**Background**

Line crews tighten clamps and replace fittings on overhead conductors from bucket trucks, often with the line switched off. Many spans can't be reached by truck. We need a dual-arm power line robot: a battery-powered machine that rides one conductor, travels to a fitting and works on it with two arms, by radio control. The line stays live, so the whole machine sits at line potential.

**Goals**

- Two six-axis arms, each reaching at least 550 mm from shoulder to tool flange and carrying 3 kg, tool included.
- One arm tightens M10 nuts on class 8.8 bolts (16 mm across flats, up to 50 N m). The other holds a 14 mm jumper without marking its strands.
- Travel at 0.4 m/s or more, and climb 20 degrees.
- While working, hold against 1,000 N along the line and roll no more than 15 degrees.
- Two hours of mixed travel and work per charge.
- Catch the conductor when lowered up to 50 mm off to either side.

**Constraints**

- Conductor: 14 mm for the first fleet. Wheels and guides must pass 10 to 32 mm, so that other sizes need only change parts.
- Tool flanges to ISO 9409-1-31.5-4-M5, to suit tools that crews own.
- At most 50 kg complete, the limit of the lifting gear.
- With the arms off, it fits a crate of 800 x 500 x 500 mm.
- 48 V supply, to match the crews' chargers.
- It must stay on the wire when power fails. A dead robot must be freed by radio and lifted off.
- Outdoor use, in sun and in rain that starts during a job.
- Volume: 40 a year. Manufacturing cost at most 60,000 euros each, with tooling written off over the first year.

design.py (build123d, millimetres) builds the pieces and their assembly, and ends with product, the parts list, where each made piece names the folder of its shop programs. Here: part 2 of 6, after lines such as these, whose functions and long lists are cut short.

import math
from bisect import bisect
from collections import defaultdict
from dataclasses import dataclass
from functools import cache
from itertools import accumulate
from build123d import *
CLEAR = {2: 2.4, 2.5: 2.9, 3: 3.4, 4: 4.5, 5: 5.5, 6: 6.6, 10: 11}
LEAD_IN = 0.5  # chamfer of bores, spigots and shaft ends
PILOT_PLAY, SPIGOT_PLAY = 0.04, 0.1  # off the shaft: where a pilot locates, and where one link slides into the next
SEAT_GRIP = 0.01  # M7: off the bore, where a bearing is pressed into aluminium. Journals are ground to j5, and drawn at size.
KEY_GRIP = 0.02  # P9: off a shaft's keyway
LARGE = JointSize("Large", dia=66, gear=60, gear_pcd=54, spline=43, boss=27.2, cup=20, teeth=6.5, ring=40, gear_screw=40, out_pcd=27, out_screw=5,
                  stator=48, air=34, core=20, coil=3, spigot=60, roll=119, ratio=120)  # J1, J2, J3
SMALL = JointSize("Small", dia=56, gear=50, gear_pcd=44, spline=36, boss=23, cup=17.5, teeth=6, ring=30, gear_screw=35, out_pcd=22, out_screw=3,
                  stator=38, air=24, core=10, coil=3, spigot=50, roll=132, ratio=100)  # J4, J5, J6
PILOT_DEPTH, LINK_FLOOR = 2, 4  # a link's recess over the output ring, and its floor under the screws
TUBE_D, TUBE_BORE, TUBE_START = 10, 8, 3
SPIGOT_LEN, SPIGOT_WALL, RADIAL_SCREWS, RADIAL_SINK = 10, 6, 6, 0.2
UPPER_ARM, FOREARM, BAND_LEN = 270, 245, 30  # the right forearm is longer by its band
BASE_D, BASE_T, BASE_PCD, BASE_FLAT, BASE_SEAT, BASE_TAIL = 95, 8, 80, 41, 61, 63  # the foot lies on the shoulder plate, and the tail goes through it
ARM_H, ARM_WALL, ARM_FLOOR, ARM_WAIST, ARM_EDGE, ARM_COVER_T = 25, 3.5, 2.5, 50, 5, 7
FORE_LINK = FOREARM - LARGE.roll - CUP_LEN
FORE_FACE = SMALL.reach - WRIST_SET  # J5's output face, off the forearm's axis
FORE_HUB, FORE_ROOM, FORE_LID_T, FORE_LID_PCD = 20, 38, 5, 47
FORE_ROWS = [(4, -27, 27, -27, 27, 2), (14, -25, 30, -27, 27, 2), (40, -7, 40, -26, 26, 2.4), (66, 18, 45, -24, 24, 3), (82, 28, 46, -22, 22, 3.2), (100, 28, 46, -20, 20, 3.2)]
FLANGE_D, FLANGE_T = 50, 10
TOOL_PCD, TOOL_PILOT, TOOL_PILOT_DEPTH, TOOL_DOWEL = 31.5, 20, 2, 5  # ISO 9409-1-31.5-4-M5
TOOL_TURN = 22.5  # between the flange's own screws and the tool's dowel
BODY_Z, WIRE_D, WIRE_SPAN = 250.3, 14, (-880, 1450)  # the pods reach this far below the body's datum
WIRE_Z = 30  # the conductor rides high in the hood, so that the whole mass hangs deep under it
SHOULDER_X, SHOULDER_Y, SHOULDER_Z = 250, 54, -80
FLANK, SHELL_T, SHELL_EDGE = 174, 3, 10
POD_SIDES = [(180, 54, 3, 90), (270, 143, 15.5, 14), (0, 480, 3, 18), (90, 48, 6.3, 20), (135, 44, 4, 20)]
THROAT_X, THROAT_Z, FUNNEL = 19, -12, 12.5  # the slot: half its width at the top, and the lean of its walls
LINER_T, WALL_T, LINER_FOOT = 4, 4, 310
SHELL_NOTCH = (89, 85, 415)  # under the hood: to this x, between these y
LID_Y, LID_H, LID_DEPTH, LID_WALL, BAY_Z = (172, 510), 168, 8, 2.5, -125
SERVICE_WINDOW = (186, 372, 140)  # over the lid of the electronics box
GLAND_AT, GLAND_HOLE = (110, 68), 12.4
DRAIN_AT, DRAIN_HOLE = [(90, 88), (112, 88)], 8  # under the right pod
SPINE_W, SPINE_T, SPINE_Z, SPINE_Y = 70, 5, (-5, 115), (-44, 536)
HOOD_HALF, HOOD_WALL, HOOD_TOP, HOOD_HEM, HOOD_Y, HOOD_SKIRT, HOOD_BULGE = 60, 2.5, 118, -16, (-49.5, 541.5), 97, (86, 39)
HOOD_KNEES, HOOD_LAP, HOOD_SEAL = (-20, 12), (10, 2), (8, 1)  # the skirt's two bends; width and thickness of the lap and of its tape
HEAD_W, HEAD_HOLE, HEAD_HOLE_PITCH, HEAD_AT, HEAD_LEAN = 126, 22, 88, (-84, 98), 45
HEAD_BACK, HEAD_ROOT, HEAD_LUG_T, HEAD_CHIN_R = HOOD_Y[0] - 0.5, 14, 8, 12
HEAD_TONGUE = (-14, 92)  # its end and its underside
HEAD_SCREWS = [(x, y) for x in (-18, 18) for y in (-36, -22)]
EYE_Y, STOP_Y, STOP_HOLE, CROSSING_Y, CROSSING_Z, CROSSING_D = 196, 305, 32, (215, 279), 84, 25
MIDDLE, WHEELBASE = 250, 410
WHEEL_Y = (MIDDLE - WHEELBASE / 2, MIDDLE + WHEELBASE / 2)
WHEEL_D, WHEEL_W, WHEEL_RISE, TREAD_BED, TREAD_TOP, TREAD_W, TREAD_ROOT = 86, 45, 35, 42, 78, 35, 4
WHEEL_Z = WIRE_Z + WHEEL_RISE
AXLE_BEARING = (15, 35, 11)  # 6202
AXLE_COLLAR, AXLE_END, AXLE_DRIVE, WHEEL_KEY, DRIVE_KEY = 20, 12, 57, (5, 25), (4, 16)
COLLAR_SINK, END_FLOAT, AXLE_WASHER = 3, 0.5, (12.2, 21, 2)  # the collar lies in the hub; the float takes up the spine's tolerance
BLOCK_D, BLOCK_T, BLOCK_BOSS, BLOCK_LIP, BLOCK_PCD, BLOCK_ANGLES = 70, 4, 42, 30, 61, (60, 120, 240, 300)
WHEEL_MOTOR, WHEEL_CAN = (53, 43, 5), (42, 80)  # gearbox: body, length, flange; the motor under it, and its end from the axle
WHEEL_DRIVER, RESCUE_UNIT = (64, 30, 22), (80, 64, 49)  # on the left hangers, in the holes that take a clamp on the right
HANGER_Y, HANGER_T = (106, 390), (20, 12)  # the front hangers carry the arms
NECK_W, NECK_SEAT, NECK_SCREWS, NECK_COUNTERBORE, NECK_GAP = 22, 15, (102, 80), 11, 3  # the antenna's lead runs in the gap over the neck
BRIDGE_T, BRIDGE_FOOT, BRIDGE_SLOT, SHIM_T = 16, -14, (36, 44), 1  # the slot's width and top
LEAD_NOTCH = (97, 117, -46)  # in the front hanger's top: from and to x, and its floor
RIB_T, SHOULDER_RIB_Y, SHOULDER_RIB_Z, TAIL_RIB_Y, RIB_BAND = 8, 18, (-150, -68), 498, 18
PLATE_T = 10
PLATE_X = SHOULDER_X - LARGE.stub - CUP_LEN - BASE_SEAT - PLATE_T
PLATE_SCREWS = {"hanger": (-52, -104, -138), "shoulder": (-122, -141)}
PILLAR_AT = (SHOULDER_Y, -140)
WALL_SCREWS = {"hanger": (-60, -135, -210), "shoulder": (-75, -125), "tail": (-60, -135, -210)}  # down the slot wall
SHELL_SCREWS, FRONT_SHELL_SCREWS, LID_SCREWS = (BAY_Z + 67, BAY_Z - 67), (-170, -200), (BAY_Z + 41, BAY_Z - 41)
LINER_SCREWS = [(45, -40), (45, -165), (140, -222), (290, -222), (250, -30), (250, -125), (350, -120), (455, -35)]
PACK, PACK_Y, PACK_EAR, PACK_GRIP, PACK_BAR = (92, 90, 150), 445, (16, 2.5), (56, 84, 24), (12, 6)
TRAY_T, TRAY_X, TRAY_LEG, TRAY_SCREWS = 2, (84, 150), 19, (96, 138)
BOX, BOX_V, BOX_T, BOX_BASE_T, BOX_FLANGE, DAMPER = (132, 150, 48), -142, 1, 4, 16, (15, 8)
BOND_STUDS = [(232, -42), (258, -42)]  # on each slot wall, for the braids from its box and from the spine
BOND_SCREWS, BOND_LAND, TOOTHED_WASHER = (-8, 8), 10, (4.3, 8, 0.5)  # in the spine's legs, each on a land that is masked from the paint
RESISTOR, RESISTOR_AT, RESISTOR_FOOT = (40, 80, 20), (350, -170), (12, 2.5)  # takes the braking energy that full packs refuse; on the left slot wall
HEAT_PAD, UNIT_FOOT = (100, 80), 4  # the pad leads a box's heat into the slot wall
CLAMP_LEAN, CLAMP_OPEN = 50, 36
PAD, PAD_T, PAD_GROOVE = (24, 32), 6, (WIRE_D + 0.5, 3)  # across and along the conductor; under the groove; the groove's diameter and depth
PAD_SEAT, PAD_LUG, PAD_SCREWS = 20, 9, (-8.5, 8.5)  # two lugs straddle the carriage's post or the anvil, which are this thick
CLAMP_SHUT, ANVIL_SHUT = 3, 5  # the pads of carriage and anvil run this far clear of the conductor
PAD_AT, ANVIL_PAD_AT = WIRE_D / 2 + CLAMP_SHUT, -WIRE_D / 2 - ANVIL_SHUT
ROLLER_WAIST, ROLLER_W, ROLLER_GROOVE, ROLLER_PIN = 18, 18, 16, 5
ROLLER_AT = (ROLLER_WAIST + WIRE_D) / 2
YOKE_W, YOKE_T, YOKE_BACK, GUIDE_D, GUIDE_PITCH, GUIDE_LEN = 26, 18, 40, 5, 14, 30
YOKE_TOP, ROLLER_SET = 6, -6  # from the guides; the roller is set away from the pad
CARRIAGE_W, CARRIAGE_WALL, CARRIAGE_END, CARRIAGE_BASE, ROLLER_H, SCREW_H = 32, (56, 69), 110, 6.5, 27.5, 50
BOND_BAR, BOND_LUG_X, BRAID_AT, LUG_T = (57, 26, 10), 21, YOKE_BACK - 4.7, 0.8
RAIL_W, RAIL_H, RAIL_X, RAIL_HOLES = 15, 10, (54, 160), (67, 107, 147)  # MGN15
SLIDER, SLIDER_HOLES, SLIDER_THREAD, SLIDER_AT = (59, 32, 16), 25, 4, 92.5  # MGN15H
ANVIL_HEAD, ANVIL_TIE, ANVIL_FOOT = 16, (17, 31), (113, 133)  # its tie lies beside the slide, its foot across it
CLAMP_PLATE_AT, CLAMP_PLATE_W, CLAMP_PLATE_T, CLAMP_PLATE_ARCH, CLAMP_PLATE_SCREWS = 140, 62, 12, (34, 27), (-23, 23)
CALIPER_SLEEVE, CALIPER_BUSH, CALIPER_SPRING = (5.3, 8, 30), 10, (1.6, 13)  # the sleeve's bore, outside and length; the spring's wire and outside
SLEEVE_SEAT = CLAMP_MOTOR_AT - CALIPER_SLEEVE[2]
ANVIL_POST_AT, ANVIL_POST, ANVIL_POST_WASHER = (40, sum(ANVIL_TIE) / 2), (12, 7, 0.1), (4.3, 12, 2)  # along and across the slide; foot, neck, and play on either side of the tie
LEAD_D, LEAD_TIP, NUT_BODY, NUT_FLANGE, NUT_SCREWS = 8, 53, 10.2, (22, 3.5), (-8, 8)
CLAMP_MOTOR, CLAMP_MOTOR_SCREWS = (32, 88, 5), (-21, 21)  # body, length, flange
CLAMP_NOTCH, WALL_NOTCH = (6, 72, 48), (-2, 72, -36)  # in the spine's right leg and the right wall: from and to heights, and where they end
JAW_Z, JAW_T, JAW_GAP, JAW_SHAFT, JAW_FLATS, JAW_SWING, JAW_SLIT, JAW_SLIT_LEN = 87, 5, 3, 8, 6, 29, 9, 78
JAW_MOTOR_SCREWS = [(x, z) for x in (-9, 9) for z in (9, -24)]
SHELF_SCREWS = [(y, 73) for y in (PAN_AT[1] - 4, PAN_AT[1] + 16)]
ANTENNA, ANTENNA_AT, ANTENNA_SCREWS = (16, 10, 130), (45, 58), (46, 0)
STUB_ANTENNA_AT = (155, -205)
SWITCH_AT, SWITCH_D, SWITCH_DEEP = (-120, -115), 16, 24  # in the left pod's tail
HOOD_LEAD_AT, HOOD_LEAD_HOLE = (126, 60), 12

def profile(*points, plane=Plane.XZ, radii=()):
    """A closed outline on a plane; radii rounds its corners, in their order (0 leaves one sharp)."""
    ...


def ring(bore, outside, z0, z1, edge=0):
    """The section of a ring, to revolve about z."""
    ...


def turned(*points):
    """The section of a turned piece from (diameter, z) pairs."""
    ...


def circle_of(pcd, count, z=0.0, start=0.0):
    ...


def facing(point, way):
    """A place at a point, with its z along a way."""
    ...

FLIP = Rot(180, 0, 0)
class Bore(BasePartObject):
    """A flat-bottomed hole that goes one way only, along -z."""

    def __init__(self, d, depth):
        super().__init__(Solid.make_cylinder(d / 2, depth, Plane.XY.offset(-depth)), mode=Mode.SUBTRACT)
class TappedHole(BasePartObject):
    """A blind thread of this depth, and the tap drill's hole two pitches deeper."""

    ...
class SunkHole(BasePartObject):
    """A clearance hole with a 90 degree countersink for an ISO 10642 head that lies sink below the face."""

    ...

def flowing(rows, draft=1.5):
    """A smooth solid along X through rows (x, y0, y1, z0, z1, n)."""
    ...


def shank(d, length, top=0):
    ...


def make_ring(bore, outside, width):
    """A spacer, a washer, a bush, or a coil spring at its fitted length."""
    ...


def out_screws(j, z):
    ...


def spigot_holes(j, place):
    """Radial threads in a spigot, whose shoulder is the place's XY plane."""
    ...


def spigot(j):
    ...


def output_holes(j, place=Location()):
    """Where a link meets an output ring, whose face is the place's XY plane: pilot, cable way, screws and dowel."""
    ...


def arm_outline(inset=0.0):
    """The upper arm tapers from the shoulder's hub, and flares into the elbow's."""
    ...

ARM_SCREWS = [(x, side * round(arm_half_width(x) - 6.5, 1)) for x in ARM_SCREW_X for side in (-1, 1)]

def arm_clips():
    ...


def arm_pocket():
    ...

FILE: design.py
@cache
def make_upper_arm():
    """A trough between the outputs of J2 and J3; its cover closes the section."""
    hubs = [Pos(0, 0, 0), Pos(UPPER_ARM, 0, 0)]
    with BuildPart() as arm:
        extrude(Plane.XY.offset(-PILOT_DEPTH) * arm_outline(), ARM_H + PILOT_DEPTH)
        fillet(arm.edges().group_by(Axis.Z)[0], ARM_EDGE)
        extrude(Plane.XY.offset(LINK_FLOOR) * arm_pocket(), ARM_H, mode=Mode.SUBTRACT)
        with BuildSketch(Plane.XY.offset(LINK_FLOOR)):
            with Locations((UPPER_ARM / 2, 0)):
                SlotOverall(UPPER_ARM - 56, 28)
        extrude(amount=ARM_FLOOR - PILOT_DEPTH - LINK_FLOOR, mode=Mode.SUBTRACT)
        for hub in hubs:
            output_holes(LARGE, hub)
        with Locations([(x, y, ARM_H) for x, y in ARM_SCREWS]):
            TappedHole(3, 7)
        with Locations(arm_clips()):
            TappedHole(3, 5)
    return arm.part


@cache
def make_upper_arm_cover():
    with BuildPart() as cover:
        extrude(arm_outline(), ARM_COVER_T)
        fillet(cover.edges().group_by(Axis.Z)[-1], ARM_EDGE)
        extrude(arm_pocket(), ARM_COVER_T - 3, mode=Mode.SUBTRACT)
        with Locations([(x, y, ARM_COVER_T) for x, y in ARM_SCREWS]):
            Bore(CLEAR[3], ARM_COVER_T)
            Bore(6, 3.2)
    return cover.part


FORE_HUB_FRAME = Plane((FORE_LINK, FORE_FACE, 0), x_dir=(1, 0, 0), z_dir=(0, 1, 0)).location  # J5's output face
FORE_SPIGOT_FRAME = Rot(0, -90, 0) * Rot(0, 0, 90)
FORE_LID_Z, LID_EYE = FORE_HUB - PILOT_DEPTH, FORE_LID_T + 3


@cache
def forearm_skin():
    with BuildPart() as skin:
        revolve(Rot(0, 90, 0) * ring(0, SMALL.dia, 0, 7), Axis.X)
        add(flowing(FORE_ROWS))
        revolve(FORE_HUB_FRAME * ring(0, SMALL.dia, -PILOT_DEPTH, FORE_LID_Z), Axis(FORE_HUB_FRAME))
    return skin.part


@cache
def forearm_room():
    """The cored cable way, from the spigot to the hub."""
    bore = SMALL.spigot - 2 * SPIGOT_WALL - 3
    rows = [(-2, -bore / 2, bore / 2, -bore / 2, bore / 2, 2), (14, -16, 21, -19, 19, 2), (40, 0, 35, -20, 20, 2.4), (66, 23, 41, -18, 18, 2.8),
            (82, 33.5, 42, -13, 13, 2.8), (100, 33.5, 42, -10, 10, 2.8)]
    return flowing(rows)


@cache
def make_forearm():
    """Flows from the round of J4 to a flat hub beside the wrist."""
    j, bore = SMALL, SMALL.spigot - 2 * SPIGOT_WALL
    with BuildPart() as link:
        add(forearm_skin())
        revolve(FORE_SPIGOT_FRAME * turned((bore, 0), *spigot(j)), Axis.X)
        add(forearm_room(), mode=Mode.SUBTRACT)
        with Locations(FORE_HUB_FRAME * Pos(0, 0, FORE_LID_Z)):
            Bore(FORE_ROOM, FORE_LID_Z - LINK_FLOOR)
        output_holes(j, FORE_HUB_FRAME)
        spigot_holes(j, FORE_SPIGOT_FRAME)
        with Locations([FORE_HUB_FRAME * spot for spot in circle_of(FORE_LID_PCD, 3, FORE_LID_Z)]):
            TappedHole(3, 7)
    return link.part


@cache
def make_forearm_lid():
    with BuildPart() as lid:
        Cylinder(SMALL.dia / 2, FORE_LID_T, align=(Align.CENTER, Align.CENTER, Align.MIN))
        fillet(lid.edges().sort_by(Axis.Z)[-1], 1.5)
        revolve(ring(FORE_ROOM - 4, FORE_ROOM - 0.5, -2, 0))
        with Locations(FLIP):
            Bore(FORE_ROOM - 4, FORE_LID_T - 2)
        with Locations(circle_of(FORE_LID_PCD, 3, FORE_LID_T)):
            SunkHole(3, FORE_LID_T)
        with BuildSketch(Plane.YZ):  # the tool lead snaps in
            with Locations((0, LID_EYE)):
                Circle(4.2)
                Circle(2.6, mode=Mode.SUBTRACT)
                Rectangle(4.2, 5, align=(Align.CENTER, Align.MIN), mode=Mode.SUBTRACT)
        extrude(amount=5, both=True)
    return lid.part


def tool_screws(z):
    return circle_of(TOOL_PCD, 4, z, 45)


@cache
def make_tool_flange():
    """ISO 9409-1-31.5-4-M5."""
    j, own = SMALL, Rot(0, 0, TOOL_TURN)
    with BuildPart() as flange:
        revolve(ring(TUBE_D, FLANGE_D, -PILOT_DEPTH, FLANGE_T, LEAD_IN))
        revolve(turned((0, FLANGE_T), (TOOL_PILOT + 1, FLANGE_T), (TOOL_PILOT, FLANGE_T - LEAD_IN), (TOOL_PILOT, LINK_FLOOR), (0, LINK_FLOOR)), mode=Mode.SUBTRACT)
        output_holes(j, own)
        with Locations([own * spot for spot in out_screws(j, FLANGE_T)]):
            Bore(6, FLANGE_T - LINK_FLOOR)
        with Locations(tool_screws(FLANGE_T)):
            Bore(5, FLANGE_T + PILOT_DEPTH)
        with Locations((TOOL_PCD / 2, 0, FLANGE_T)):
            Bore(TOOL_DOWEL, 5)
    return flange.part


# ---------------------------------------------------------------- pods

LEAN = math.radians(FUNNEL)
WALL_BACK = LINER_T + WALL_T


def slot_frame(side):
    """On a liner's face: x along the conductor, y up the wall, z toward the right."""
    return Plane((side * THROAT_X, 0, THROAT_Z), x_dir=(0, 1, 0), z_dir=(math.cos(LEAN), 0, side * math.sin(LEAN)))


def on_wall(v, depth=WALL_BACK):
    """x and z of a point this far up the right wall, and this deep behind the liner's face."""
    return THROAT_X - v * math.sin(LEAN) + depth * math.cos(LEAN), THROAT_Z + v * math.cos(LEAN) + depth * math.sin(LEAN)


def wall_x(z, depth=WALL_BACK):
    return THROAT_X + depth / math.cos(LEAN) + (THROAT_Z - z) * math.tan(LEAN)


def pod_reach(k, x, inset):
    """How far side k of the pod lies from J1's axis."""
    draft = math.radians(POD_SIDES[k][2])
    return POD_SIDES[k][1] + (FLANK - x) * math.tan(draft) - inset / math.cos(draft)


def pod_corner(k, x, inset):
    """y and z where side k meets the next."""
    after = (k + 1) % len(POD_SIDES)
    a, b, p, q = math.radians(POD_SIDES[k][0]), math.radians(POD_SIDES[after][0]), pod_reach(k, x, inset), pod_reach(after, x, inset)
    return SHOULDER_Y + (p * math.sin(b) - q * math.sin(a)) / math.sin(b - a), SHOULDER_Z + (q * math.cos(a) - p * math.cos(b)) / math.sin(b - a)


def pod_top(x, inset=SHELL_T + 1):
    return SHOULDER_Z + pod_reach(3, x, inset)


def pod_bottom(x, inset=SHELL_T + 1):
    return SHOULDER_Z - pod_reach(1, x, inset)


@cache
def pod_form(inset):
    """The right pod's skin, or what lies inset inside it, drawn on past the slot wall."""
    sections = [profile(*[pod_corner(k, x, inset) for k in range(len(POD_SIDES))], plane=Plane.YZ.offset(x), radii=[side[3] - inset for side in POD_SIDES])
                for x in (10 - inset, FLANK - inset)]
    with BuildPart() as form:
        loft(sections, ruled=True)
        fillet(form.faces().sort_by(Axis.X)[-1].edges(), SHELL_EDGE - inset)
    return form.part


def shell_screws():
    return [PILLAR_AT, *[(HANGER_Y[0], z) for z in FRONT_SHELL_SCREWS], *[(y, z) for y in (HANGER_Y[1], TAIL_RIB_Y) for z in SHELL_SCREWS]]


def lid_screws():
    return [(y, z) for y in (HANGER_Y[1], TAIL_RIB_Y) for z in LID_SCREWS]


def gland_place(side):
    x, y = GLAND_AT
    draft = math.radians(POD_SIDES[3][2])
    return facing((side * x, y, pod_top(x, 0)), (side * math.sin(draft), 0, math.cos(draft)))


def on_tail(x, z):
    """On the rear wall of the pod on that side."""
    draft = math.radians(POD_SIDES[2][2])
    return facing((x, SHOULDER_Y + pod_reach(2, abs(x), 0), z), (math.copysign(math.sin(draft), x), math.cos(draft), 0))


def drain_places():
    draft = math.radians(POD_SIDES[1][2])
    return [facing((x, y, pod_bottom(x, 0)), (math.sin(draft), 0, -math.cos(draft))) for x, y in DRAIN_AT]


def flank_openings():
    """For the arm, for service, and for the pack with its two ears."""
    with BuildSketch(Plane.YZ.offset(FLANK)) as openings:
        with Locations((PACK_Y, BAY_Z)):
            Rectangle(PACK[1] + 4, PACK[2] + 6)
            Rectangle(TAIL_RIB_Y - HANGER_Y[1] + 18, PACK_EAR[0] + 4)
        fillet([v for v in openings.vertices() if abs(v.X - PACK_Y) > PACK[1] / 2 + 3 or abs(v.Y - BAY_Z) > PACK_EAR[0]], 8.5)
        with Locations((SHOULDER_Y, SHOULDER_Z)):
            Circle(LARGE.dia / 2 + 1)
        with Locations(((SERVICE_WINDOW[0] + SERVICE_WINDOW[1]) / 2, BAY_Z)):
            RectangleRounded(SERVICE_WINDOW[1] - SERVICE_WINDOW[0], SERVICE_WINDOW[2], 10)
    return openings.sketch


def shell_notch():
    """The outer end of the notch in the shell's top."""
    reach, front, rear = SHELL_NOTCH
    with BuildSketch(Plane.YZ.offset(reach)) as notch:
        with Locations(((front + rear) / 2, pod_top(reach))):
            Rectangle(rear - front, 40)
    return notch.sketch


@cache
def make_pod_shell(side):
    with BuildPart() as shell:
        add(pod_form(0))
        add(pod_form(SHELL_T), mode=Mode.SUBTRACT)
        split(bisect_by=slot_frame(1).offset(LINER_T))
        extrude(shell_notch(), -SHELL_NOTCH[0], mode=Mode.SUBTRACT)
        extrude(flank_openings(), -SHELL_T - 1, mode=Mode.SUBTRACT)
        with Locations([facing((FLANK, y, z), (1, 0, 0)) for y, z in shell_screws() + lid_screws()]):
            Bore(5, SHELL_T + 1)
        with Locations(gland_place(1) * Pos(0, 0, 1)):
            Bore(GLAND_HOLE, SHELL_T + 2)
        (x, z), hole = (STUB_ANTENNA_AT, CLEAR[6]) if side > 0 else (SWITCH_AT, SWITCH_D + 0.5)
        with Locations(on_tail(abs(x), z) * Pos(0, 0, 1)):
            Bore(hole, SHELL_T + 2)
        if side > 0:
            with Locations([place * Pos(0, 0, 1) for place in drain_places()]):
                Bore(DRAIN_HOLE, SHELL_T + 2)
        else:
            mirror(about=Plane.YZ, mode=Mode.REPLACE)
    return shell.part


@cache
def make_drain_plug():
    with BuildPart() as plug:
        revolve(turned((3, 1.5), (DRAIN_HOLE + 1, 1.5), (DRAIN_HOLE + 3, 0), (DRAIN_HOLE, 0), (DRAIN_HOLE, -SHELL_T), (DRAIN_HOLE + 1.5, -SHELL_T), (DRAIN_HOLE - 1, -SHELL_T - 1), (3, -SHELL_T - 1)))
    return plug.part


@cache
def make_pod_lid():
    """Hooks under the service window's front edge. x runs aft, z out of the flank."""
    middle, length = sum(LID_Y) / 2, LID_Y[1] - LID_Y[0]
    bosses = [(y, z - BAY_Z) for y, z in lid_screws()]
    with BuildPart() as lid:
        with BuildSketch():
            with Locations((middle, 0)):
                RectangleRounded(length, LID_H, 14)
        extrude(amount=LID_DEPTH)
        chamfer(lid.edges().group_by(Axis.Z)[-1], 3)
        with BuildSketch():
            with Locations((middle, 0)):
                RectangleRounded(length - 2 * LID_WALL - 2, LID_H - 2 * LID_WALL - 2, 11)
            with Locations([(x, 0) for x in (SERVICE_WINDOW[0] + 30, SERVICE_WINDOW[1] - 20, PACK_Y)]):
                Rectangle(LID_WALL, LID_H, mode=Mode.SUBTRACT)
            with Locations(bosses):
                Circle(7, mode=Mode.SUBTRACT)
        extrude(amount=LID_DEPTH - LID_WALL, mode=Mode.SUBTRACT)
        edge, under = SERVICE_WINDOW[0] + 0.5, -SHELL_T - 0.3
        hook = profile((edge, LID_DEPTH - 1), (edge + 4, LID_DEPTH - 1), (edge + 4, under - 3), (edge - 4.5, under - 3), (edge - 4.5, under - 1), (edge - 3, under), (edge, under))
        extrude(hook, 30, both=True)
        with Locations([(x, y, LID_DEPTH) for x, y in bosses]):
            Bore(CLEAR[4], LID_DEPTH)
            Bore(8.4, 2.4)
    return lid.part


def wall_corners():
    """Along and up the slot wall, just inside the shell's rim."""
    corners = []
    for k in range(len(POD_SIDES)):
        x = THROAT_X
        for _ in range(12):
            y, z = pod_corner(k, x, SHELL_T + 1)
            x = wall_x(z)
        corners.append((round(y, 1), round((z - on_wall(0)[1]) / math.cos(LEAN), 1)))
    return corners


def jaw_y(k):
    """The middle of a safety jaw, between a bridge and its wheel."""
    return HANGER_Y[k] + (2 * k - 1) * (BRIDGE_T / 2 + JAW_GAP + JAW_T / 2)


def clamp_span(k, notch):
    """The middle and the length, along the conductor, of a notch for a clamp."""
    return HANGER_Y[k] + (1 - 2 * k) * (HANGER_T[k] + notch[0] + notch[1]) / 2, notch[1] - notch[0]


def wall_notches():
    """The clamps reach in from the right."""
    with BuildSketch() as notches:
        for middle, length in (clamp_span(k, WALL_NOTCH) for k in (0, 1)):
            with Locations((middle, 0)):
                RectangleRounded(length, -2 * WALL_NOTCH[2], 5)
    return notches.sketch


def wall_screws():
    ribs = [(HANGER_Y[0], "hanger"), (HANGER_Y[1], "hanger"), (SHOULDER_RIB_Y, "shoulder"), (TAIL_RIB_Y, "tail")]
    return [(y, v) for y, kind in ribs for v in WALL_SCREWS[kind]]


def damper_spots():
    return [(MIDDLE + a * (BOX[0] / 2 - 14), BOX_V + b * (BOX[1] + BOX_FLANGE + 2) / 2) for a in (-1, 1) for b in (-1, 1)]


def resistor_screws(z):
    return [(0, end * (RESISTOR[1] - RESISTOR_FOOT[0]) / 2, z) for end in (-1, 1)]


def wall_outline():
    return profile(*wall_corners(), plane=Plane.XY, radii=[side[3] - SHELL_T for side in POD_SIDES])


@cache
def make_slot_wall(side):
    """Bare aluminium; it shows behind the liner's slanted end."""
    with BuildPart() as wall:
        extrude(wall_outline(), WALL_T, dir=(0, 0, 1))
        if side > 0:
            extrude(wall_notches(), WALL_T, mode=Mode.SUBTRACT)
        with Locations([(u, v, WALL_T) for u, v in wall_screws()]):
            Bore(CLEAR[4], WALL_T)
        with Locations([(u, v, WALL_T) for u, v in LINER_SCREWS + damper_spots() + BOND_STUDS]):
            Bore(4, WALL_T)
        if side < 0:
            with Locations([Pos(RESISTOR_AT) * Pos(spot) for spot in resistor_screws(WALL_T)]):
                Bore(4, WALL_T)
    return wall.part


@cache
def make_slot_liner(side):
    """Yellow polyethylene that guides the conductor. Pockets in its back hide the wall's screws."""
    corners = wall_corners()
    (_, foot), (tail, top) = corners[1], corners[2]
    face, back = (Pos(0, 0, 0) * FLIP, Pos(0, 0, LINER_T)) if side > 0 else (Pos(0, 0, LINER_T), FLIP)
    with BuildPart() as liner:
        outline = profile(corners[0], (LINER_FOOT, foot), (tail - 12, top - 14), (tail - 12, top), *corners[3:], plane=Plane.XY,
                          radii=(POD_SIDES[0][3] - SHELL_T, 20, 6, 6, *[s[3] - SHELL_T for s in POD_SIDES[3:]]))
        extrude(outline, LINER_T, dir=(0, 0, 1))
        if side > 0:
            extrude(wall_notches(), LINER_T, mode=Mode.SUBTRACT)
        with Locations([Pos(u, v) * face for u, v in LINER_SCREWS]):
            SunkHole(4, LINER_T)
        with Locations([Pos(u, v) * back for u, v in wall_screws() + damper_spots() + BOND_STUDS]):
            Bore(9, 2.5)
    return liner.part


# ---------------------------------------------------------------- frame
# Ribs are drawn flat, as x and z of the right pod, about their middle plane; the left pod takes them turned over.

RIB_EDGE = FLANK - SHELL_T


def rib_foot():
    """The lower corners of a rib that reaches the flank."""
    x, _ = on_wall(wall_corners()[1][1] + 2)
    return [(x, pod_bottom(x) + 2), (RIB_EDGE, pod_bottom(RIB_EDGE) + 2)]


def rib_edge_holes(kind, flank, plate=()):
    """Threads in a rib's edges: for the slot wall, the shell and the shoulder plate."""
    with Locations([facing((*on_wall(v), 0), (-math.cos(LEAN), -math.sin(LEAN), 0)) for v in WALL_SCREWS[kind]]):
        TappedHole(4, 10.5)
    if flank:
        with Locations([facing((RIB_EDGE, z, 0), (1, 0, 0)) for z in flank]):
            TappedHole(4, 10.5)
    if plate:
        with Locations([facing((PLATE_X, z, 0), (1, 0, 0)) for z in plate]):
            TappedHole(5, 11.5)


def tray_screws():
    return [(x, BAY_Z - PACK[2] / 2 - TRAY_LEG + 6) for x in TRAY_SCREWS]


def along_clamp(t, across=0.0):
    place = Pos(0, WIRE_Z) * Rot(0, 0, -CLAMP_LEAN) * Pos(t, across)
    return place.position.X, place.position.Y

@cache
def make_hanger(front):
    """Hangs a pod on the spine; both have the holes of a clamp.

    The front one carries the shoulder plate, and up to 100 N m from the arm: its neck keeps its whole section, with the screws' heads sunk into it.
    """
    leg, neck, top, throat, thick = SPINE_W / 2, SPINE_W / 2 + NECK_W, SPINE_Z[1] - NECK_GAP, -24, HANGER_T[0 if front else 1]
    (foot_x, foot_z), (_, heel_z) = rib_foot()
    shelf = SHOULDER_RIB_Z[0] - 1
    near, far, floor = LEAD_NOTCH
    notch = [(far, pod_top(far)), (far, floor), (near, floor), (near, pod_top(near))]
    outer = [(RIB_EDGE, shelf), (PLATE_X, shelf), (PLATE_X, pod_top(PLATE_X)), *notch] if front else [(RIB_EDGE, pod_top(RIB_EDGE))]
    crown = [(neck, top)] if front else [(neck, NECK_SCREWS[1] - 7), (leg + NECK_SEAT, NECK_SCREWS[1] - 7), (leg + NECK_SEAT, top)]
    corners = [(leg, top), (leg, SPINE_Z[0] - 4), (wall_x(throat), throat), (wall_x(foot_z), foot_z), (RIB_EDGE, heel_z), *outer,
               (neck + 11, pod_top(neck + 11)), (neck, -6), *crown]
    radii = [2, 0, 0, 2, 10, *([2, 1, 2, 2, 5, 5, 2] if front else [10]), 3, 20, *([10] if front else [2, 1.5, 2])]
    high, low, edge = -104, -203, RIB_EDGE - RIB_BAND
    window = [(wall_x(high) + RIB_BAND, high), (wall_x(low) + RIB_BAND, low), (edge, low), *([(100, shelf), (100, high)] if front else [(edge, -48), (122, -48), (112, high)])]
    with BuildPart() as rib:
        extrude(profile(*corners, plane=Plane.XY, radii=radii), thick / 2, both=True)
        extrude(profile(*window, plane=Plane.XY, radii=[7] * len(window)), thick, both=True, mode=Mode.SUBTRACT)
        with Locations([facing((neck, z, 0), (1, 0, 0)) for z in NECK_SCREWS]):
            Bore(CLEAR[6], NECK_W)
            if front:
                Bore(NECK_COUNTERBORE, NECK_W - NECK_SEAT)
        rib_edge_holes("hanger", *((FRONT_SHELL_SCREWS, PLATE_SCREWS["hanger"]) if front else ((*SHELL_SCREWS, *LID_SCREWS, BAY_Z),)))
        rail_screws = [Pos(*along_clamp(t), thick / 2) for t in RAIL_HOLES]
        if front:
            with Locations(rail_screws + [place * Pos(0, 0, -thick) * FLIP for place in rail_screws]):
                TappedHole(3, 7.5)
        else:
            with Locations(rail_screws):
                Bore(3, thick)
            with Locations([(x, z, thick / 2) for x, z in tray_screws()]):
                Bore(CLEAR[4], thick)
        clamp_screws = [(CLAMP_PLATE_AT + CLAMP_PLATE_T / 2, across) for across in CLAMP_PLATE_SCREWS]
        with Locations([(*along_clamp(*spot), thick / 2) for spot in clamp_screws + [ANVIL_POST_AT]]):
            Bore(CLEAR[5], thick)
    return rib.part


@cache
def make_shoulder_rib():
    low, high = SHOULDER_RIB_Z
    with BuildPart() as rib:
        extrude(profile((wall_x(low), low), (PLATE_X, low), (PLATE_X, high), (wall_x(high), high), plane=Plane.XY, radii=[1.5] * 4), RIB_T / 2, both=True)
        window = [(wall_x(low + 12) + RIB_BAND, low + 12), (PLATE_X - RIB_BAND - 2, low + 12), (PLATE_X - RIB_BAND - 2, high - 12), (wall_x(high - 12) + RIB_BAND, high - 12)]
        extrude(profile(*window, plane=Plane.XY, radii=[7] * 4), RIB_T, both=True, mode=Mode.SUBTRACT)
        rib_edge_holes("shoulder", (), PLATE_SCREWS["shoulder"])
    return rib.part


@cache
def make_tail_rib():
    (_, foot_z), (_, heel_z) = rib_foot()
    top = -25
    with BuildPart() as rib:
        extrude(profile((wall_x(top), top), (wall_x(foot_z), foot_z), (RIB_EDGE, heel_z), (RIB_EDGE, pod_top(RIB_EDGE) - 2), plane=Plane.XY, radii=(2, 2, 10, 10)), RIB_T / 2, both=True)
        window = [(wall_x(-42) + RIB_BAND, -42), (wall_x(-203) + RIB_BAND, -203), (RIB_EDGE - RIB_BAND, -203), (RIB_EDGE - RIB_BAND, -52)]
        extrude(profile(*window, plane=Plane.XY, radii=[12] * 4), RIB_T, both=True, mode=Mode.SUBTRACT)
        rib_edge_holes("tail", (*SHELL_SCREWS, *LID_SCREWS, BAY_Z))
        with Locations([(x, z, RIB_T / 2) for x, z in tray_screws()]):
            Bore(CLEAR[4], RIB_T)
    return rib.part


def plate_screws():
    return [(HANGER_Y[0], z) for z in PLATE_SCREWS["hanger"]] + [(SHOULDER_RIB_Y, z) for z in PLATE_SCREWS["shoulder"]]


@cache
def make_shoulder_plate():
    """Drawn as y and z of the robot."""
    front, rear, low, top, bevel = 8, HANGER_Y[0] + HANGER_T[0] / 2 + 2, SHOULDER_RIB_Z[0], -34, 32
    with BuildPart() as plate:
        extrude(profile((front, low), (rear, low), (rear, top), (front + bevel, top), (front, top - bevel), plane=Plane.XY, radii=(6, 4, 4, 20, 20)), PLATE_T, dir=(0, 0, 1))
        with Locations((SHOULDER_Y, SHOULDER_Z, PLATE_T)):
            Bore(BASE_TAIL, PLATE_T)
            with Locations(circle_of(BASE_PCD, 6, 0, POD_SIDES[4][0] + 30)):
                Bore(6, PLATE_T)
        with Locations([(y, z, PLATE_T) for y, z in plate_screws()]):
            Bore(CLEAR[5], PLATE_T)
        with Locations((*PILLAR_AT, PLATE_T)):
            Bore(4, PLATE_T)
    return plate.part


def wheel_frame(y):
    """z along the axle, toward the right."""
    return Pos(0, y, WHEEL_Z) * Rot(0, 90, 0)


def block_screws(z):
    return [Rot(0, 0, angle) * Pos(BLOCK_PCD / 2, 0, z) for angle in BLOCK_ANGLES]


def hood_screws(front):
    return [(x, y) for x in (-22, 22) for y in ((5, MIDDLE - 15) if front else (MIDDLE + 15, SPINE_Y[1] - 20))]


def bond_screws(side=-1):
    """In a leg of the spine. The left two hold the bonding bar; the rear one of either leg takes the braid to its pod."""
    return [facing((side * SPINE_W / 2, MIDDLE + y, WIRE_Z + CARRIAGE_WALL[0] + BOND_BAR[2] / 2), (side, 0, 0)) for y in BOND_SCREWS[side > 0:]]


def spine_notches():
    """In the right leg, for the clamps."""
    with BuildSketch(Plane.YZ.offset(SPINE_W / 2)) as notches:
        for middle, length in (clamp_span(k, CLAMP_NOTCH) for k in (0, 1)):
            with Locations((middle, CLAMP_NOTCH[2])):
                RectangleRounded(length, CLAMP_NOTCH[2] - SPINE_Z[0] + 10, 9, align=(Align.CENTER, Align.MAX))
    return notches.sketch


@cache
def make_spine():
    """A channel astride the conductor: the datum of wheels, hangers and head."""
    (low, top), (front, rear), half = SPINE_Z, SPINE_Y, SPINE_W / 2
    with BuildPart() as spine:
        channel = profile((-half, low), (SPINE_T - half, low), (SPINE_T - half, top - SPINE_T), (half - SPINE_T, top - SPINE_T), (half - SPINE_T, low), (half, low), (half, top), (-half, top),
                          plane=Plane.XZ.offset(-front))
        extrude(channel, rear - front, dir=(0, 1, 0))
        for y in WHEEL_Y:
            with Locations(wheel_frame(y) * Pos(0, 0, half)):
                Bore(BLOCK_BOSS, SPINE_W)
                with Locations(block_screws(0)):
                    Bore(4, SPINE_W)
        for d, spots in ((CLEAR[6], [(y, z) for y in HANGER_Y for z in NECK_SCREWS]), (CROSSING_D, [(y, CROSSING_Z) for y in CROSSING_Y])):
            with Locations([facing((half, y, z), (1, 0, 0)) for y, z in spots]):
                Bore(d, SPINE_W)
        with Locations(bond_screws()):
            Bore(CLEAR[4], SPINE_T)
        with Locations(bond_screws(1)):
            Bore(4, SPINE_T)
        extrude(spine_notches(), -SPINE_T, mode=Mode.SUBTRACT)
        with BuildSketch(Plane.YZ.offset(-half)):
            with Locations([(jaw_y(k), low) for k in (0, 1)]):
                SlotOverall(2 * JAW_SLIT_LEN, JAW_SLIT, rotation=90)
        extrude(amount=SPINE_T, mode=Mode.SUBTRACT)
        for d, spots in ((CLEAR[6], HEAD_SCREWS), (4, hood_screws(True) + hood_screws(False)), (CLEAR[10], [(0, EYE_Y)]), (STOP_HOLE, [(0, STOP_Y)])):
            with Locations([(x, y, top) for x, y in spots]):
                Bore(d, SPINE_T)
    return spine.part


BRIDGE_HALF = SPINE_W / 2 - SPINE_T - SHIM_T


@cache
def make_bridge():
    """Ties the spine's legs between two hangers, and carries a safety jaw. Its fork leads the conductor on from the liners to the wheel.

    z points at the wheel; the origin is the jaw's pivot.
    """
    half, foot, top, slot, crown = BRIDGE_HALF, BRIDGE_FOOT - JAW_Z, SPINE_Z[1] - SPINE_T - JAW_Z, BRIDGE_SLOT[0] / 2, BRIDGE_SLOT[1] - JAW_Z
    right, radii = [(slot, crown), (slot, foot + 12), (slot + 6, foot), (half, foot), (half, top)], [slot - 2, 10, 2, 2, 2]
    with BuildPart() as bridge:
        extrude(profile(*right, *[(-x, y) for x, y in reversed(right)], plane=Plane.XY, radii=radii + radii[::-1]), BRIDGE_T / 2, both=True)
        with Locations((0, 0, BRIDGE_T / 2)):
            Bore(JAW_SHAFT + 2, BRIDGE_T)
            with Locations(JAW_MOTOR_SCREWS):
                Bore(CLEAR[3], BRIDGE_T)
                Bore(6, 4)
        with Locations([facing((side * half, z - JAW_Z, 0), (side, 0, 0)) for side in (-1, 1) for z in NECK_SCREWS]):
            TappedHole(6, 10.6)
    return bridge.part


@cache
def make_bridge_shim():
    """On each side of a bridge, down to its fork, where the hanger bears. Its thickness is chosen to suit the channel as it is measured after painting."""
    with BuildPart() as shim:
        with BuildSketch():
            with Locations((0, BRIDGE_SLOT[1])):
                RectangleRounded(BRIDGE_T, NECK_SCREWS[0] + 6 - BRIDGE_SLOT[1], 2, align=(Align.CENTER, Align.MIN))
            with Locations([(0, z) for z in NECK_SCREWS]):
                Circle(CLEAR[6] / 2, mode=Mode.SUBTRACT)
        extrude(amount=SHIM_T)
    return shim.part


HEAD_LUG = Plane((0, *HEAD_AT), x_dir=(1, 0, 0), z_dir=(0, -math.sin(math.radians(HEAD_LEAN)), -math.cos(math.radians(HEAD_LEAN))))


@cache
def make_head_block():
    """Black block with a leaning lug; its two holes take a line that steadies the robot, which hangs by its eye alone, where the load ring feels it. Its tongue lies in the spine."""
    lug, back, top, root, chin = HEAD_LUG, HEAD_BACK, SPINE_Z[1] - SPINE_T, HEAD_ROOT, 38
    with BuildPart() as head:
        with BuildSketch(lug.offset(10)) as face:
            with Locations((0, -(root + chin) / 2)):
                Rectangle(HEAD_W, chin - root)
            fillet(face.vertices().group_by(Axis.Y)[0], HEAD_CHIN_R)
        extrude(amount=-60)
        with Locations((0, back, 0)):
            Box(HEAD_W, 100, 400, align=(Align.CENTER, Align.MIN, Align.CENTER), mode=Mode.SUBTRACT)
        extrude(profile((-HEAD_W / 2, -root), (-HEAD_W / 2, 21), (HEAD_W / 2, 21), (HEAD_W / 2, -root), plane=lug, radii=(0, 6, 6, 0)), HEAD_LUG_T / 2, both=True)
        with Locations((0, back - 1, HEAD_TONGUE[1])):
            Box(SPINE_W - 2 * SPINE_T - 0.4, HEAD_TONGUE[0] - back + 1, top - HEAD_TONGUE[1], align=(Align.CENTER, Align.MIN, Align.MIN))
        with Locations([lug.location * Pos(side * HEAD_HOLE_PITCH / 2, 0, HEAD_LUG_T / 2) for side in (-1, 1)]):
            Bore(HEAD_HOLE, HEAD_LUG_T)
        with Locations([(x, y, top) for x, y in HEAD_SCREWS]):
            Bore(6, top - HEAD_TONGUE[1])
    return head.part


def hood_form(inset):
    """The neck over the spine, the skirt that flares onto the pods, and a bulge over each wheel motor and its jaw."""
    half, low, top = HOOD_HALF - inset, HOOD_HEM - inset, SPINE_Z[1] if inset else HOOD_TOP
    skirt, hem, (bulge, r), (knee, waist) = HOOD_SKIRT - 1.4 * inset, low - 14, HOOD_BULGE, HOOD_KNEES
    with BuildPart() as neck:
        outline = profile((-half, low), (half, low), (half, top), (-half, top), plane=Plane.XZ.offset(-HOOD_Y[0] - inset), radii=(0, 0, 16 - inset, 16 - inset))
        extrude(outline, HOOD_Y[1] - HOOD_Y[0] - 2 * inset, dir=(0, 1, 0))
        fillet([e for face in neck.faces().filter_by(Axis.Y) for e in face.edges() if e.center().Z > low + 1], 6 - inset)
    with BuildPart() as flare:
        outline = profile((-skirt, hem), (skirt, hem), (skirt, knee), (half, waist), (-half, waist), (-skirt, knee), plane=Plane.XZ.offset(-6 - inset), radii=(0, 0, 8 - inset, 0, 0, 8 - inset))
        extrude(outline, 504 - 2 * inset, dir=(0, 1, 0))
    with BuildPart() as hood:
        add([neck.part, flare.part])
        for y, hanger, inward in zip(WHEEL_Y, HANGER_Y, (1, -1)):
            outer, inner, crown = y - inward * (r - inset), hanger - inward * inset, WHEEL_Z + r - inset
            with BuildPart() as cowl:
                outline = profile((outer, hem), (inner, hem), (inner, crown), (outer, crown), plane=Plane.YZ.offset(-SPINE_W / 2), radii=(0, 0, 20 - inset, r - inset))
                extrude(outline, bulge - inset - SPINE_W / 2, dir=(-1, 0, 0))
                fillet(cowl.edges().group_by(Axis.X)[0].sort_by(Axis.Z)[1:], 4 - inset)
    return hood.part


def hood_band(under, over, y):
    """A band across the hood's middle, between two heights above its skin."""
    (knee, waist), outlines = HOOD_KNEES, []
    slope = math.atan2(HOOD_SKIRT - HOOD_HALF, waist - knee)
    for grow in (over, under):
        foot = HOOD_SKIRT - 4 * math.tan(slope) + grow / math.cos(slope)
        right = [(foot, knee + 4), (HOOD_HALF + grow, waist + grow * math.tan(slope / 2)), (HOOD_HALF + grow, HOOD_TOP + grow)]
        outlines.append(profile(*right, *[(-x, z) for x, z in reversed(right)], plane=Plane.XZ.offset(-y), radii=(0, 0, 16 + grow, 16 + grow)))
    return outlines[0] - outlines[1]


@cache
def make_hood_seal():
    """Foam tape on the front hood, squeezed under the rear hood's lap."""
    with BuildPart() as seal:
        extrude(hood_band(0, HOOD_SEAL[1], MIDDLE - 1), HOOD_SEAL[0], dir=(0, -1, 0))
    return seal.part


@cache
def hood_skin():
    with BuildPart() as hood:
        add(hood_form(0))
        add(hood_form(HOOD_WALL), mode=Mode.SUBTRACT)
        add([pod_form(-1), pod_form(-1).mirror(Plane.YZ)], mode=Mode.SUBTRACT)
        slot = profile((-THROAT_X - 9, -70), (THROAT_X + 9, -70), (THROAT_X + 9, HOOD_HEM), (THROAT_X, HOOD_HEM + 10), (THROAT_X, 45), (-THROAT_X, 45), (-THROAT_X, HOOD_HEM + 10), (-THROAT_X - 9, HOOD_HEM),
                       radii=(0, 0, 0, 10, THROAT_X - 1, THROAT_X - 1, 10, 0))
        extrude(slot, 600, both=True, mode=Mode.SUBTRACT)
        with Locations((0, MIDDLE, HOOD_HEM)):
            Box(2 * (HOOD_HALF - HOOD_WALL), 2 * MIDDLE + 30, 30, align=(Align.CENTER, Align.CENTER, Align.MAX), mode=Mode.SUBTRACT)
    return hood.part


def antenna_screws():
    return [facing((ANTENNA_AT[0], HOOD_Y[0], z), (0, -1, 0)) for z in ANTENNA_SCREWS]


def shelf_screws():
    return [facing((HOOD_HALF, y, z), (1, 0, 0)) for y, z in SHELF_SCREWS]


@cache
def make_hood(front):
    with BuildPart() as hood:
        add(hood_skin())
        split(bisect_by=Plane((0, MIDDLE + (-0.3 if front else 0.3), 0), z_dir=(0, -1 if front else 1, 0)))
        if not front:  # the lap that keeps rain out of the seam
            (wide, thick), tape = HOOD_LAP, HOOD_SEAL[1]
            extrude(hood_band(-1, tape + thick, MIDDLE + 0.3), wide / 2, dir=(0, 1, 0))
            extrude(hood_band(tape, tape + thick, MIDDLE + 0.3), wide, dir=(0, -1, 0))
        holes = [(CLEAR[4], hood_screws(front)), *([(12, HEAD_SCREWS), (28, [(0, EYE_Y)])] if front else [(22.4, [(0, STOP_Y)])])]
        for d, spots in holes:
            with Locations([(x, y, HOOD_TOP) for x, y in spots]):
                Bore(d, HOOD_TOP - SPINE_Z[1] + 0.5)
        if front:
            with Locations((0, HOOD_Y[0], HEAD_TONGUE[1] - 0.5)):
                Box(SPINE_W - 2 * SPINE_T + 0.6, 12, SPINE_Z[1] - SPINE_T - HEAD_TONGUE[1] + 1, align=(Align.CENTER, Align.CENTER, Align.MIN), mode=Mode.SUBTRACT)
            for d, places in ((3, antenna_screws()), (4, shelf_screws())):  # bosses for heat-set inserts
                with Locations([place * Pos(0, 0, -1) for place in places]):
                    Cylinder(d + 2, 2 * d + 2, align=(Align.CENTER, Align.CENTER, Align.MAX))
                with Locations(places):
                    Bore(d + 1, 2 * d + 3)
            with Locations(facing((ANTENNA_AT[0], HOOD_Y[0], sum(ANTENNA_SCREWS) / 2), (0, -1, 0)), facing((HOOD_HALF, *HOOD_LEAD_AT), (1, 0, 0))):
                Bore(HOOD_LEAD_HOLE, HOOD_WALL + 1)
    return hood.part


# ---------------------------------------------------------------- wheels

BEARING_IN = SPINE_W / 2 - AXLE_BEARING[2]


def keyway(width, length, z):
    """On the +x side of a shaft."""
    with BuildSketch() as slot:
        with Locations((0, z)):
            SlotOverall(length, width, rotation=90)
    return Plane.YZ * slot.sketch


@cache
def make_wheel_hub():
    half, bore, bed = WHEEL_W / 2, AXLE_BEARING[0], TREAD_W / 2
    with BuildPart() as hub:
        revolve(turned((bore + 1, COLLAR_SINK - half), (AXLE_COLLAR + 1, COLLAR_SINK - half), (AXLE_COLLAR + 1, -half), (WHEEL_D - 2, -half), (WHEEL_D, 1 - half), (WHEEL_D, -bed - 2), (WHEEL_D - 4, -bed), (TREAD_BED, -bed), (TREAD_BED, bed), (WHEEL_D - 4, bed),
                       (WHEEL_D, bed + 2), (WHEEL_D, half - 1), (WHEEL_D - 2, half), (AXLE_COLLAR + 1, half), (AXLE_COLLAR + 1, BEARING_IN), (bore, BEARING_IN),
                       (bore, COLLAR_SINK + LEAD_IN - half)))
        Box(bore / 2 + 2.3, WHEEL_KEY[0], 2 * BEARING_IN, align=(Align.MIN, Align.CENTER, Align.CENTER), mode=Mode.SUBTRACT)
    return hub.part


@cache
def make_wheel_tread():
    """Moulded onto the hub, in 90 Shore A. The 90 degree V centres conductors of 10 to 32; one of 14 sinks in by 1.1, of the 3.8 that would bring it to an anvil's pad."""
    bed, top, apex = TREAD_W / 2, TREAD_TOP / 2, WHEEL_RISE - WIRE_D / math.sqrt(2)
    lip = top - apex
    with BuildPart() as tread:
        revolve(profile((apex, 0), (top, lip), (top, bed), (TREAD_BED / 2, bed), (TREAD_BED / 2, -bed), (top, -bed), (top, -lip), radii=(TREAD_ROOT,)))
    return tread.part


DRIVE_KEY_AT = 1.5 + DRIVE_KEY[1] / 2 - AXLE_DRIVE
AXLE_TIP = SPINE_W / 2 + AXLE_WASHER[2] + 8


@cache
def make_axle():
    """The gearmotor drives its left end; a nut and washer on the right clamp bearing and wheel against the collar."""
    d, out, end = AXLE_BEARING[0], SPINE_W / 2, AXLE_END - 0.02
    back, face = END_FLOAT - BEARING_IN, COLLAR_SINK - WHEEL_W / 2
    with BuildPart() as axle:
        revolve(turned((0, -AXLE_DRIVE), (end - 1, -AXLE_DRIVE), (end, LEAD_IN - AXLE_DRIVE), (end, -out - 1), (d - 1, -out - 1), (d, -out - LEAD_IN), (d, back), (AXLE_COLLAR, back),
                       (AXLE_COLLAR, face), (d - 0.02, face), (d - 0.02, BEARING_IN - 1), (d, BEARING_IN), (d, out - 2.5), (d - 1, out - 2), (10.5, out - 2), (10.5, out + 0.2),
                       (AXLE_END, out + 0.2), (AXLE_END, AXLE_TIP - 0.8), (10.4, AXLE_TIP), (0, AXLE_TIP)))
        extrude(Pos(d / 2 - 3, 0, 0) * keyway(WHEEL_KEY[0] - KEY_GRIP, WHEEL_KEY[1], 0), 4, mode=Mode.SUBTRACT)
        extrude(Pos(AXLE_END / 2 - 2.5, 0, 0) * keyway(DRIVE_KEY[0] - KEY_GRIP, DRIVE_KEY[1], DRIVE_KEY_AT), 4, mode=Mode.SUBTRACT)
    return axle.part


@cache
def make_key(width, length):  # DIN 6885 A
    with BuildPart() as key:
        extrude(keyway(width, length, 0), width)
    return key.part


@cache
def make_bearing_block():
    """z = 0 on the spine's leg."""
    seat, deep, boss = AXLE_BEARING[1] - SEAT_GRIP, AXLE_BEARING[2], BLOCK_BOSS - PILOT_PLAY
    with BuildPart() as block:
        revolve(turned((BLOCK_LIP, BLOCK_T), (BLOCK_D - 1, BLOCK_T), (BLOCK_D, BLOCK_T - LEAD_IN), (BLOCK_D, 0), (boss, 0), (boss, LEAD_IN - deep), (boss - 1, -deep),
                       (seat + 1, -deep), (seat, LEAD_IN - deep), (seat, 0), (BLOCK_LIP, 0)))
        with Locations(block_screws(BLOCK_T)):
            Bore(CLEAR[4], BLOCK_T)
    return block.part


@cache
def make_wheel_motor():
    """A right-angle gearbox, with motor, brake and encoder in the can under it; z = 0 on its flange."""
    (d, length, flange), (can, end) = WHEEL_MOTOR, WHEEL_CAN
    with BuildPart() as case:
        revolve(turned((22, -2), (BLOCK_LIP - PILOT_PLAY, -2), (BLOCK_LIP - PILOT_PLAY, 0), (BLOCK_D, 0), (BLOCK_D, flange), (d, flange), (d, length - 2), (d - 4, length), (0, length), (0, 19), (22, 19)))
        with Locations(block_screws(flange)):
            Bore(CLEAR[4], flange)
        with Locations(facing((end, 0, length / 2), (1, 0, 0))):
            Cylinder(can / 2, end - 13, align=(Align.CENTER, Align.CENTER, Align.MAX))
    return case.part


def driver_screws(z):
    return [(x, 0, z) for x in RAIL_HOLES[:2]]


DRIVER_AT = sum(RAIL_HOLES[:2]) / 2 + 6


@cache
def make_wheel_driver():
    """z = 0 on the hanger, which takes its heat."""
    long, wide, high = WHEEL_DRIVER
    with BuildPart() as case:
        with BuildSketch():
            with Locations((DRIVER_AT, 0)):
                RectangleRounded(long, wide, 13)
        extrude(amount=high)
        with Locations(driver_screws(high)):
            Bore(CLEAR[3], high)
            Bore(6.5, high - UNIT_FOOT)
    return case.part


def clamp_plate_screws(z):
    return [Pos(CLAMP_PLATE_AT + CLAMP_PLATE_T / 2, y, z) * FLIP for y in CLAMP_PLATE_SCREWS]


RESCUE_AT = ANVIL_FOOT[1] - 3 + RESCUE_UNIT[0] / 2


@cache
def make_rescue_unit():
    """A reserve battery with a receiver of its own, which opens the gripper, clamps and jaws of a dead robot and draws its arms back; z = 0 on the hanger."""
    with BuildPart() as case:
        with BuildSketch(Plane.XY.offset(UNIT_FOOT)):
            with Locations((RESCUE_AT, 0)):
                RectangleRounded(*RESCUE_UNIT[:2], 4)
        extrude(amount=RESCUE_UNIT[2] - UNIT_FOOT)
        with Locations(clamp_plate_screws(0)):
            Cylinder(6, UNIT_FOOT, align=(Align.CENTER, Align.CENTER, Align.MAX))
            Bore(5, 11.5)
    return case.part


@cache
def make_wheel_motor_output():
    with BuildPart() as sleeve:
        revolve(ring(AXLE_END, 21.9, -2, 18.9))
        Box(AXLE_END / 2 + 1.8, DRIVE_KEY[0], 40, align=(Align.MIN, Align.CENTER, Align.CENTER), mode=Mode.SUBTRACT)
    return sleeve.part


# ---------------------------------------------------------------- clamps, jaws and bonding wheel
# A clamp's frame: x along its slide, away from the conductor; z along the conductor.


def along_x(x, y=0.0, z=0.0, way=1):
    return Plane((x, y, z), x_dir=(0, 1, 0), z_dir=(way, 0, 0)).location


@cache
def make_roller():
    half, waist = ROLLER_W / 2, ROLLER_WAIST / 2
    crest = waist + ROLLER_GROOVE - math.sqrt(ROLLER_GROOVE**2 - (half - 1) ** 2)
    with BuildPart() as roller:
        with BuildSketch(Plane.XZ):
            with BuildLine():
                Polyline((crest, half - 1), (crest, half), (ROLLER_PIN / 2 + 0.05, half), (ROLLER_PIN / 2 + 0.05, -half), (crest, -half), (crest, 1 - half))
                ThreePointArc((crest, 1 - half), (waist, 0), (crest, half - 1))
            make_face()
        revolve(axis=Axis.Z)
    return roller.part


def guides(x, z=0.0, way=1):
    return [along_x(x, side * GUIDE_PITCH / 2, z, way) for side in (-1, 1)]


@cache
def make_yoke():
    with BuildPart() as yoke:
        with BuildSketch(Plane.XY.offset(YOKE_TOP)):
            with Locations((YOKE_BACK, 0)):
                RectangleRounded(YOKE_BACK - ROLLER_AT + 6, YOKE_W, 1, align=(Align.MAX, Align.CENTER))
        extrude(amount=-YOKE_T)
        with BuildSketch():
            with Locations((ROLLER_AT - 2, 0)):
                RectangleRounded(31, ROLLER_W + 0.6, 2.5)
        extrude(amount=YOKE_T, both=True, mode=Mode.SUBTRACT)
        with Locations(facing((ROLLER_AT, YOKE_W / 2, ROLLER_SET), (0, 1, 0))):
            Bore(ROLLER_PIN - 0.02, YOKE_W)
        with Locations(guides(YOKE_BACK)):
            Bore(4, 12)
        with Locations((BRAID_AT, 0, YOKE_TOP)):  # for the bonding braid
            TappedHole(3, 6.5)
    return yoke.part


@cache
def make_shoulder_screw(d=GUIDE_D, length=GUIDE_LEN):  # ISO 7379; z = 0 on the shoulder
    with BuildPart() as screw:
        revolve(turned((0, length + 4), (9, length + 4), (9, length), (d, length), (d, 0), *shank(4, 8)))
        with BuildSketch(Plane.XY.offset(length + 4)):
            RegularPolygon(1.25, 6, major_radius=False)
        extrude(amount=-2.5, mode=Mode.SUBTRACT)
    return screw.part


@cache
def make_spring(wire, outside, length=CARRIAGE_WALL[0] - YOKE_BACK):
    return make_ring(outside - 2 * wire, outside, length)


CARRIAGE_PAD, ANVIL_PAD = along_x(PAD_AT, 0, SCREW_H), along_x(ANVIL_PAD_AT, way=-1)


def pad_screws(y):
    return [facing((x, y, PAD_T + PAD_LUG / 2), (0, 1, 0)) for x in PAD_SCREWS]


def slider_screws(z):
    return [(SLIDER_AT + a * SLIDER_HOLES / 2, b * SLIDER_HOLES / 2, z) for a in (-1, 1) for b in (-1, 1)]


@cache
def make_carriage():
    """Its wall guides the yoke and carries the nut; its post carries the brake pad."""
    (face, back), low, post = CARRIAGE_WALL, SLIDER[2], PAD_AT + PAD_T
    with BuildPart() as carriage:
        side = profile((face, low), (CARRIAGE_END, low), (CARRIAGE_END, low + CARRIAGE_BASE), (back, low + CARRIAGE_BASE), (back, SCREW_H + 12), (face, SCREW_H + 12))
        extrude(side, CARRIAGE_W / 2, both=True)
        with Locations((post, 0, SCREW_H)):
            Box(face - post, PAD[0], PAD_SEAT, align=(Align.MIN, Align.CENTER, Align.CENTER))
        with Locations(guides(back, ROLLER_H)):
            Bore(GUIDE_D + 0.1, back - face)
        with Locations(along_x(back, 0, SCREW_H)):
            Bore(NUT_BODY + 0.1, back - post)
        with Locations([CARRIAGE_PAD * place for place in pad_screws(PAD_SEAT / 2)]):
            TappedHole(3, 7)
        with Locations([along_x(back, y, SCREW_H) for y in NUT_SCREWS]):
            TappedHole(3, 7.5)
        with Locations(slider_screws(low + CARRIAGE_BASE)):
            Bore(CLEAR[3], CARRIAGE_BASE)
    return carriage.part


@cache
def make_brake_pad():
    """One on the carriage, one on the anvil; each size of conductor has its own set. z = 0 in the groove's bottom, and the conductor runs along y.

    Cotton laminate is softer than the strands, and leads no line current into the frame. The groove takes the clamp's 2000 N at 5 MPa, the lugs the pull along the line.
    """
    (groove, deep), above = PAD_GROOVE, (Align.CENTER, Align.CENTER, Align.MIN)
    with BuildPart() as pad:
        with Locations((0, 0, -deep)):
            Box(*PAD, deep + PAD_T + PAD_LUG, align=above)
        with Locations((0, 0, PAD_T)):
            Box(PAD[0], PAD_SEAT + SPIGOT_PLAY, PAD_LUG, align=above, mode=Mode.SUBTRACT)
        with Locations(facing((0, PAD[1] / 2, -groove / 2), (0, 1, 0))):
            Bore(groove, PAD[1])
        with Locations(pad_screws(PAD[1] / 2)):
            Bore(CLEAR[3], PAD[1] / 2)
    return pad.part


@cache
def make_rail():
    with BuildPart() as rail:
        extrude(Plane.YZ.offset(RAIL_X[0]) * rail_section(0), RAIL_X[1] - RAIL_X[0], dir=(1, 0, 0))
        with Locations([(x, 0, RAIL_H) for x in RAIL_HOLES]):
            Bore(3.5, RAIL_H)
            Bore(6, 4.5)
    return rail.part


def rail_section(play):
    half, top = RAIL_W / 2 + play, RAIL_H + play
    right = [(half, 0), (half, RAIL_H - 3.5), (half - 1, RAIL_H - 2.5), (half, RAIL_H - 1.5), (half, top)]
    return profile(*right, *[(-y, z) for y, z in reversed(right)], plane=Plane.XY)


@cache
def make_slider():
    length, width, top = SLIDER
    with BuildPart() as slider:
        with Locations((SLIDER_AT, 0, top)):
            Box(length, width, top - 4, align=(Align.CENTER, Align.CENTER, Align.MAX))
        extrude(Plane.YZ.offset(SLIDER_AT) * rail_section(0.04), length, both=True, mode=Mode.SUBTRACT)
        with Locations(slider_screws(top)):
            Bore(3, SLIDER_THREAD)
    return slider.part


@cache
def make_anvil():
    """A C-frame from the gearmotor round to the far side of the conductor: the clamp's force stays in it, and bends neither line nor hanger.

    It floats on two sleeves, like a brake's caliper: springs hold it clear of the conductor, and the screw draws it on once the other pad bears.
    x runs along the slide, y away from the slot. The step beside its foot ends the carriage's way back.
    """
    face, (near, far), (foot, back), toe = ANVIL_PAD_AT - PAD_T, ANVIL_TIE, ANVIL_FOOT, -CLAMP_PLATE_W / 2
    stop, step = CARRIAGE_WALL[1] + CLAMP_OPEN, NUT_FLANGE[0] / 2 + 1
    corners = [(face, -PAD[0] / 2), (face, near), (foot, near), (foot, -step), (stop, -step), (stop, toe), (back, toe), (back, far), (face - ANVIL_HEAD, far), (face - ANVIL_HEAD, -PAD[0] / 2)]
    with BuildPart() as anvil:
        extrude(profile(*corners, plane=Plane.XY, radii=(0, 4, 5, 3.2, 1, 4, 1, 1, 14, 8)), PAD_SEAT / 2, both=True)
        with Locations(along_x(back)):
            Bore(LEAD_D + 2, back - foot)
        with Locations([along_x(back, y) for y in CLAMP_MOTOR_SCREWS]):
            Bore(CALIPER_SPRING[1] + 0.5, back - SLEEVE_SEAT)
        with Locations([along_x(SLEEVE_SEAT, y) for y in CLAMP_MOTOR_SCREWS]):
            TappedHole(5, 11.5)
        with Locations([ANVIL_PAD * place for place in pad_screws(PAD_SEAT / 2)]):
            TappedHole(3, 7)
        with BuildSketch(Plane.XY.offset(-PAD_SEAT / 2)):  # for the post, with room for the anvil's stroke and the pads' wear
            with Locations((ANVIL_POST_AT[0] + 1 - (ANVIL_SHUT + 3) / 2, ANVIL_POST_AT[1])):
                SlotCenterToCenter(ANVIL_SHUT + 3, ANVIL_POST[1] + 0.3)
        extrude(amount=PAD_SEAT, mode=Mode.SUBTRACT)
    return anvil.part


@cache
def make_anvil_post():
    """Stands in the slot of the anvil's tie: its foot and its washer take the pull along the conductor. z = 0 on the hanger."""
    foot, neck, play = ANVIL_POST
    low, high = SCREW_H - PAD_SEAT / 2 - play, SCREW_H + PAD_SEAT / 2 + play
    with BuildPart() as post:
        revolve(turned((0, 0), (foot, 0), (foot, low), (neck, low), (neck, high), (0, high)))
        with Locations(FLIP):
            TappedHole(5, 11.5)
        with Locations((0, 0, high)):
            TappedHole(4, 8.5)
    return post.part


@cache
def make_clamp_plate():
    """Stands astride the rail, and guides the sleeves that join the clamp's gearmotor and anvil."""
    half, arch, high = CLAMP_PLATE_W / 2, CLAMP_PLATE_ARCH[0] / 2, CLAMP_PLATE_ARCH[1]
    right, radii = [(arch, high), (arch, 0), (half, 0), (half, SCREW_H + CLAMP_MOTOR[0] / 2)], [2, 1, 1, 8]
    with BuildPart() as plate:
        extrude(profile(*right, *[(-x, y) for x, y in reversed(right)], plane=Plane.XY, radii=radii + radii[::-1]), CLAMP_PLATE_T, dir=(0, 0, 1))
        with Locations((0, SCREW_H, CLAMP_PLATE_T)):
            Bore(LEAD_D + 4, CLAMP_PLATE_T)
            with Locations(clamp_motor_screws(0)):
                Bore(CALIPER_BUSH, CLAMP_PLATE_T)
        with Locations([facing((x, 0, CLAMP_PLATE_T / 2), (0, -1, 0)) for x in CLAMP_PLATE_SCREWS]):
            TappedHole(5, 11.5)
    return plate.part


def clamp_motor_screws(z):
    return [(x, 0, z) for x in CLAMP_MOTOR_SCREWS]


@cache
def make_clamp_motor():
    d, length, flange = CLAMP_MOTOR
    with BuildPart() as case:
        with BuildSketch():
            SlotOverall(CLAMP_PLATE_W - 2, d / 2)
        extrude(amount=flange)
        revolve(turned((0, 0), (d, 0), (d, length - 1), (d - 2, length), (0, length)))
        with Locations(FLIP):
            Bore(LEAD_D + 0.1, 14.1)
        with Locations(clamp_motor_screws(flange)):
            Bore(CLEAR[5], flange)
    return case.part
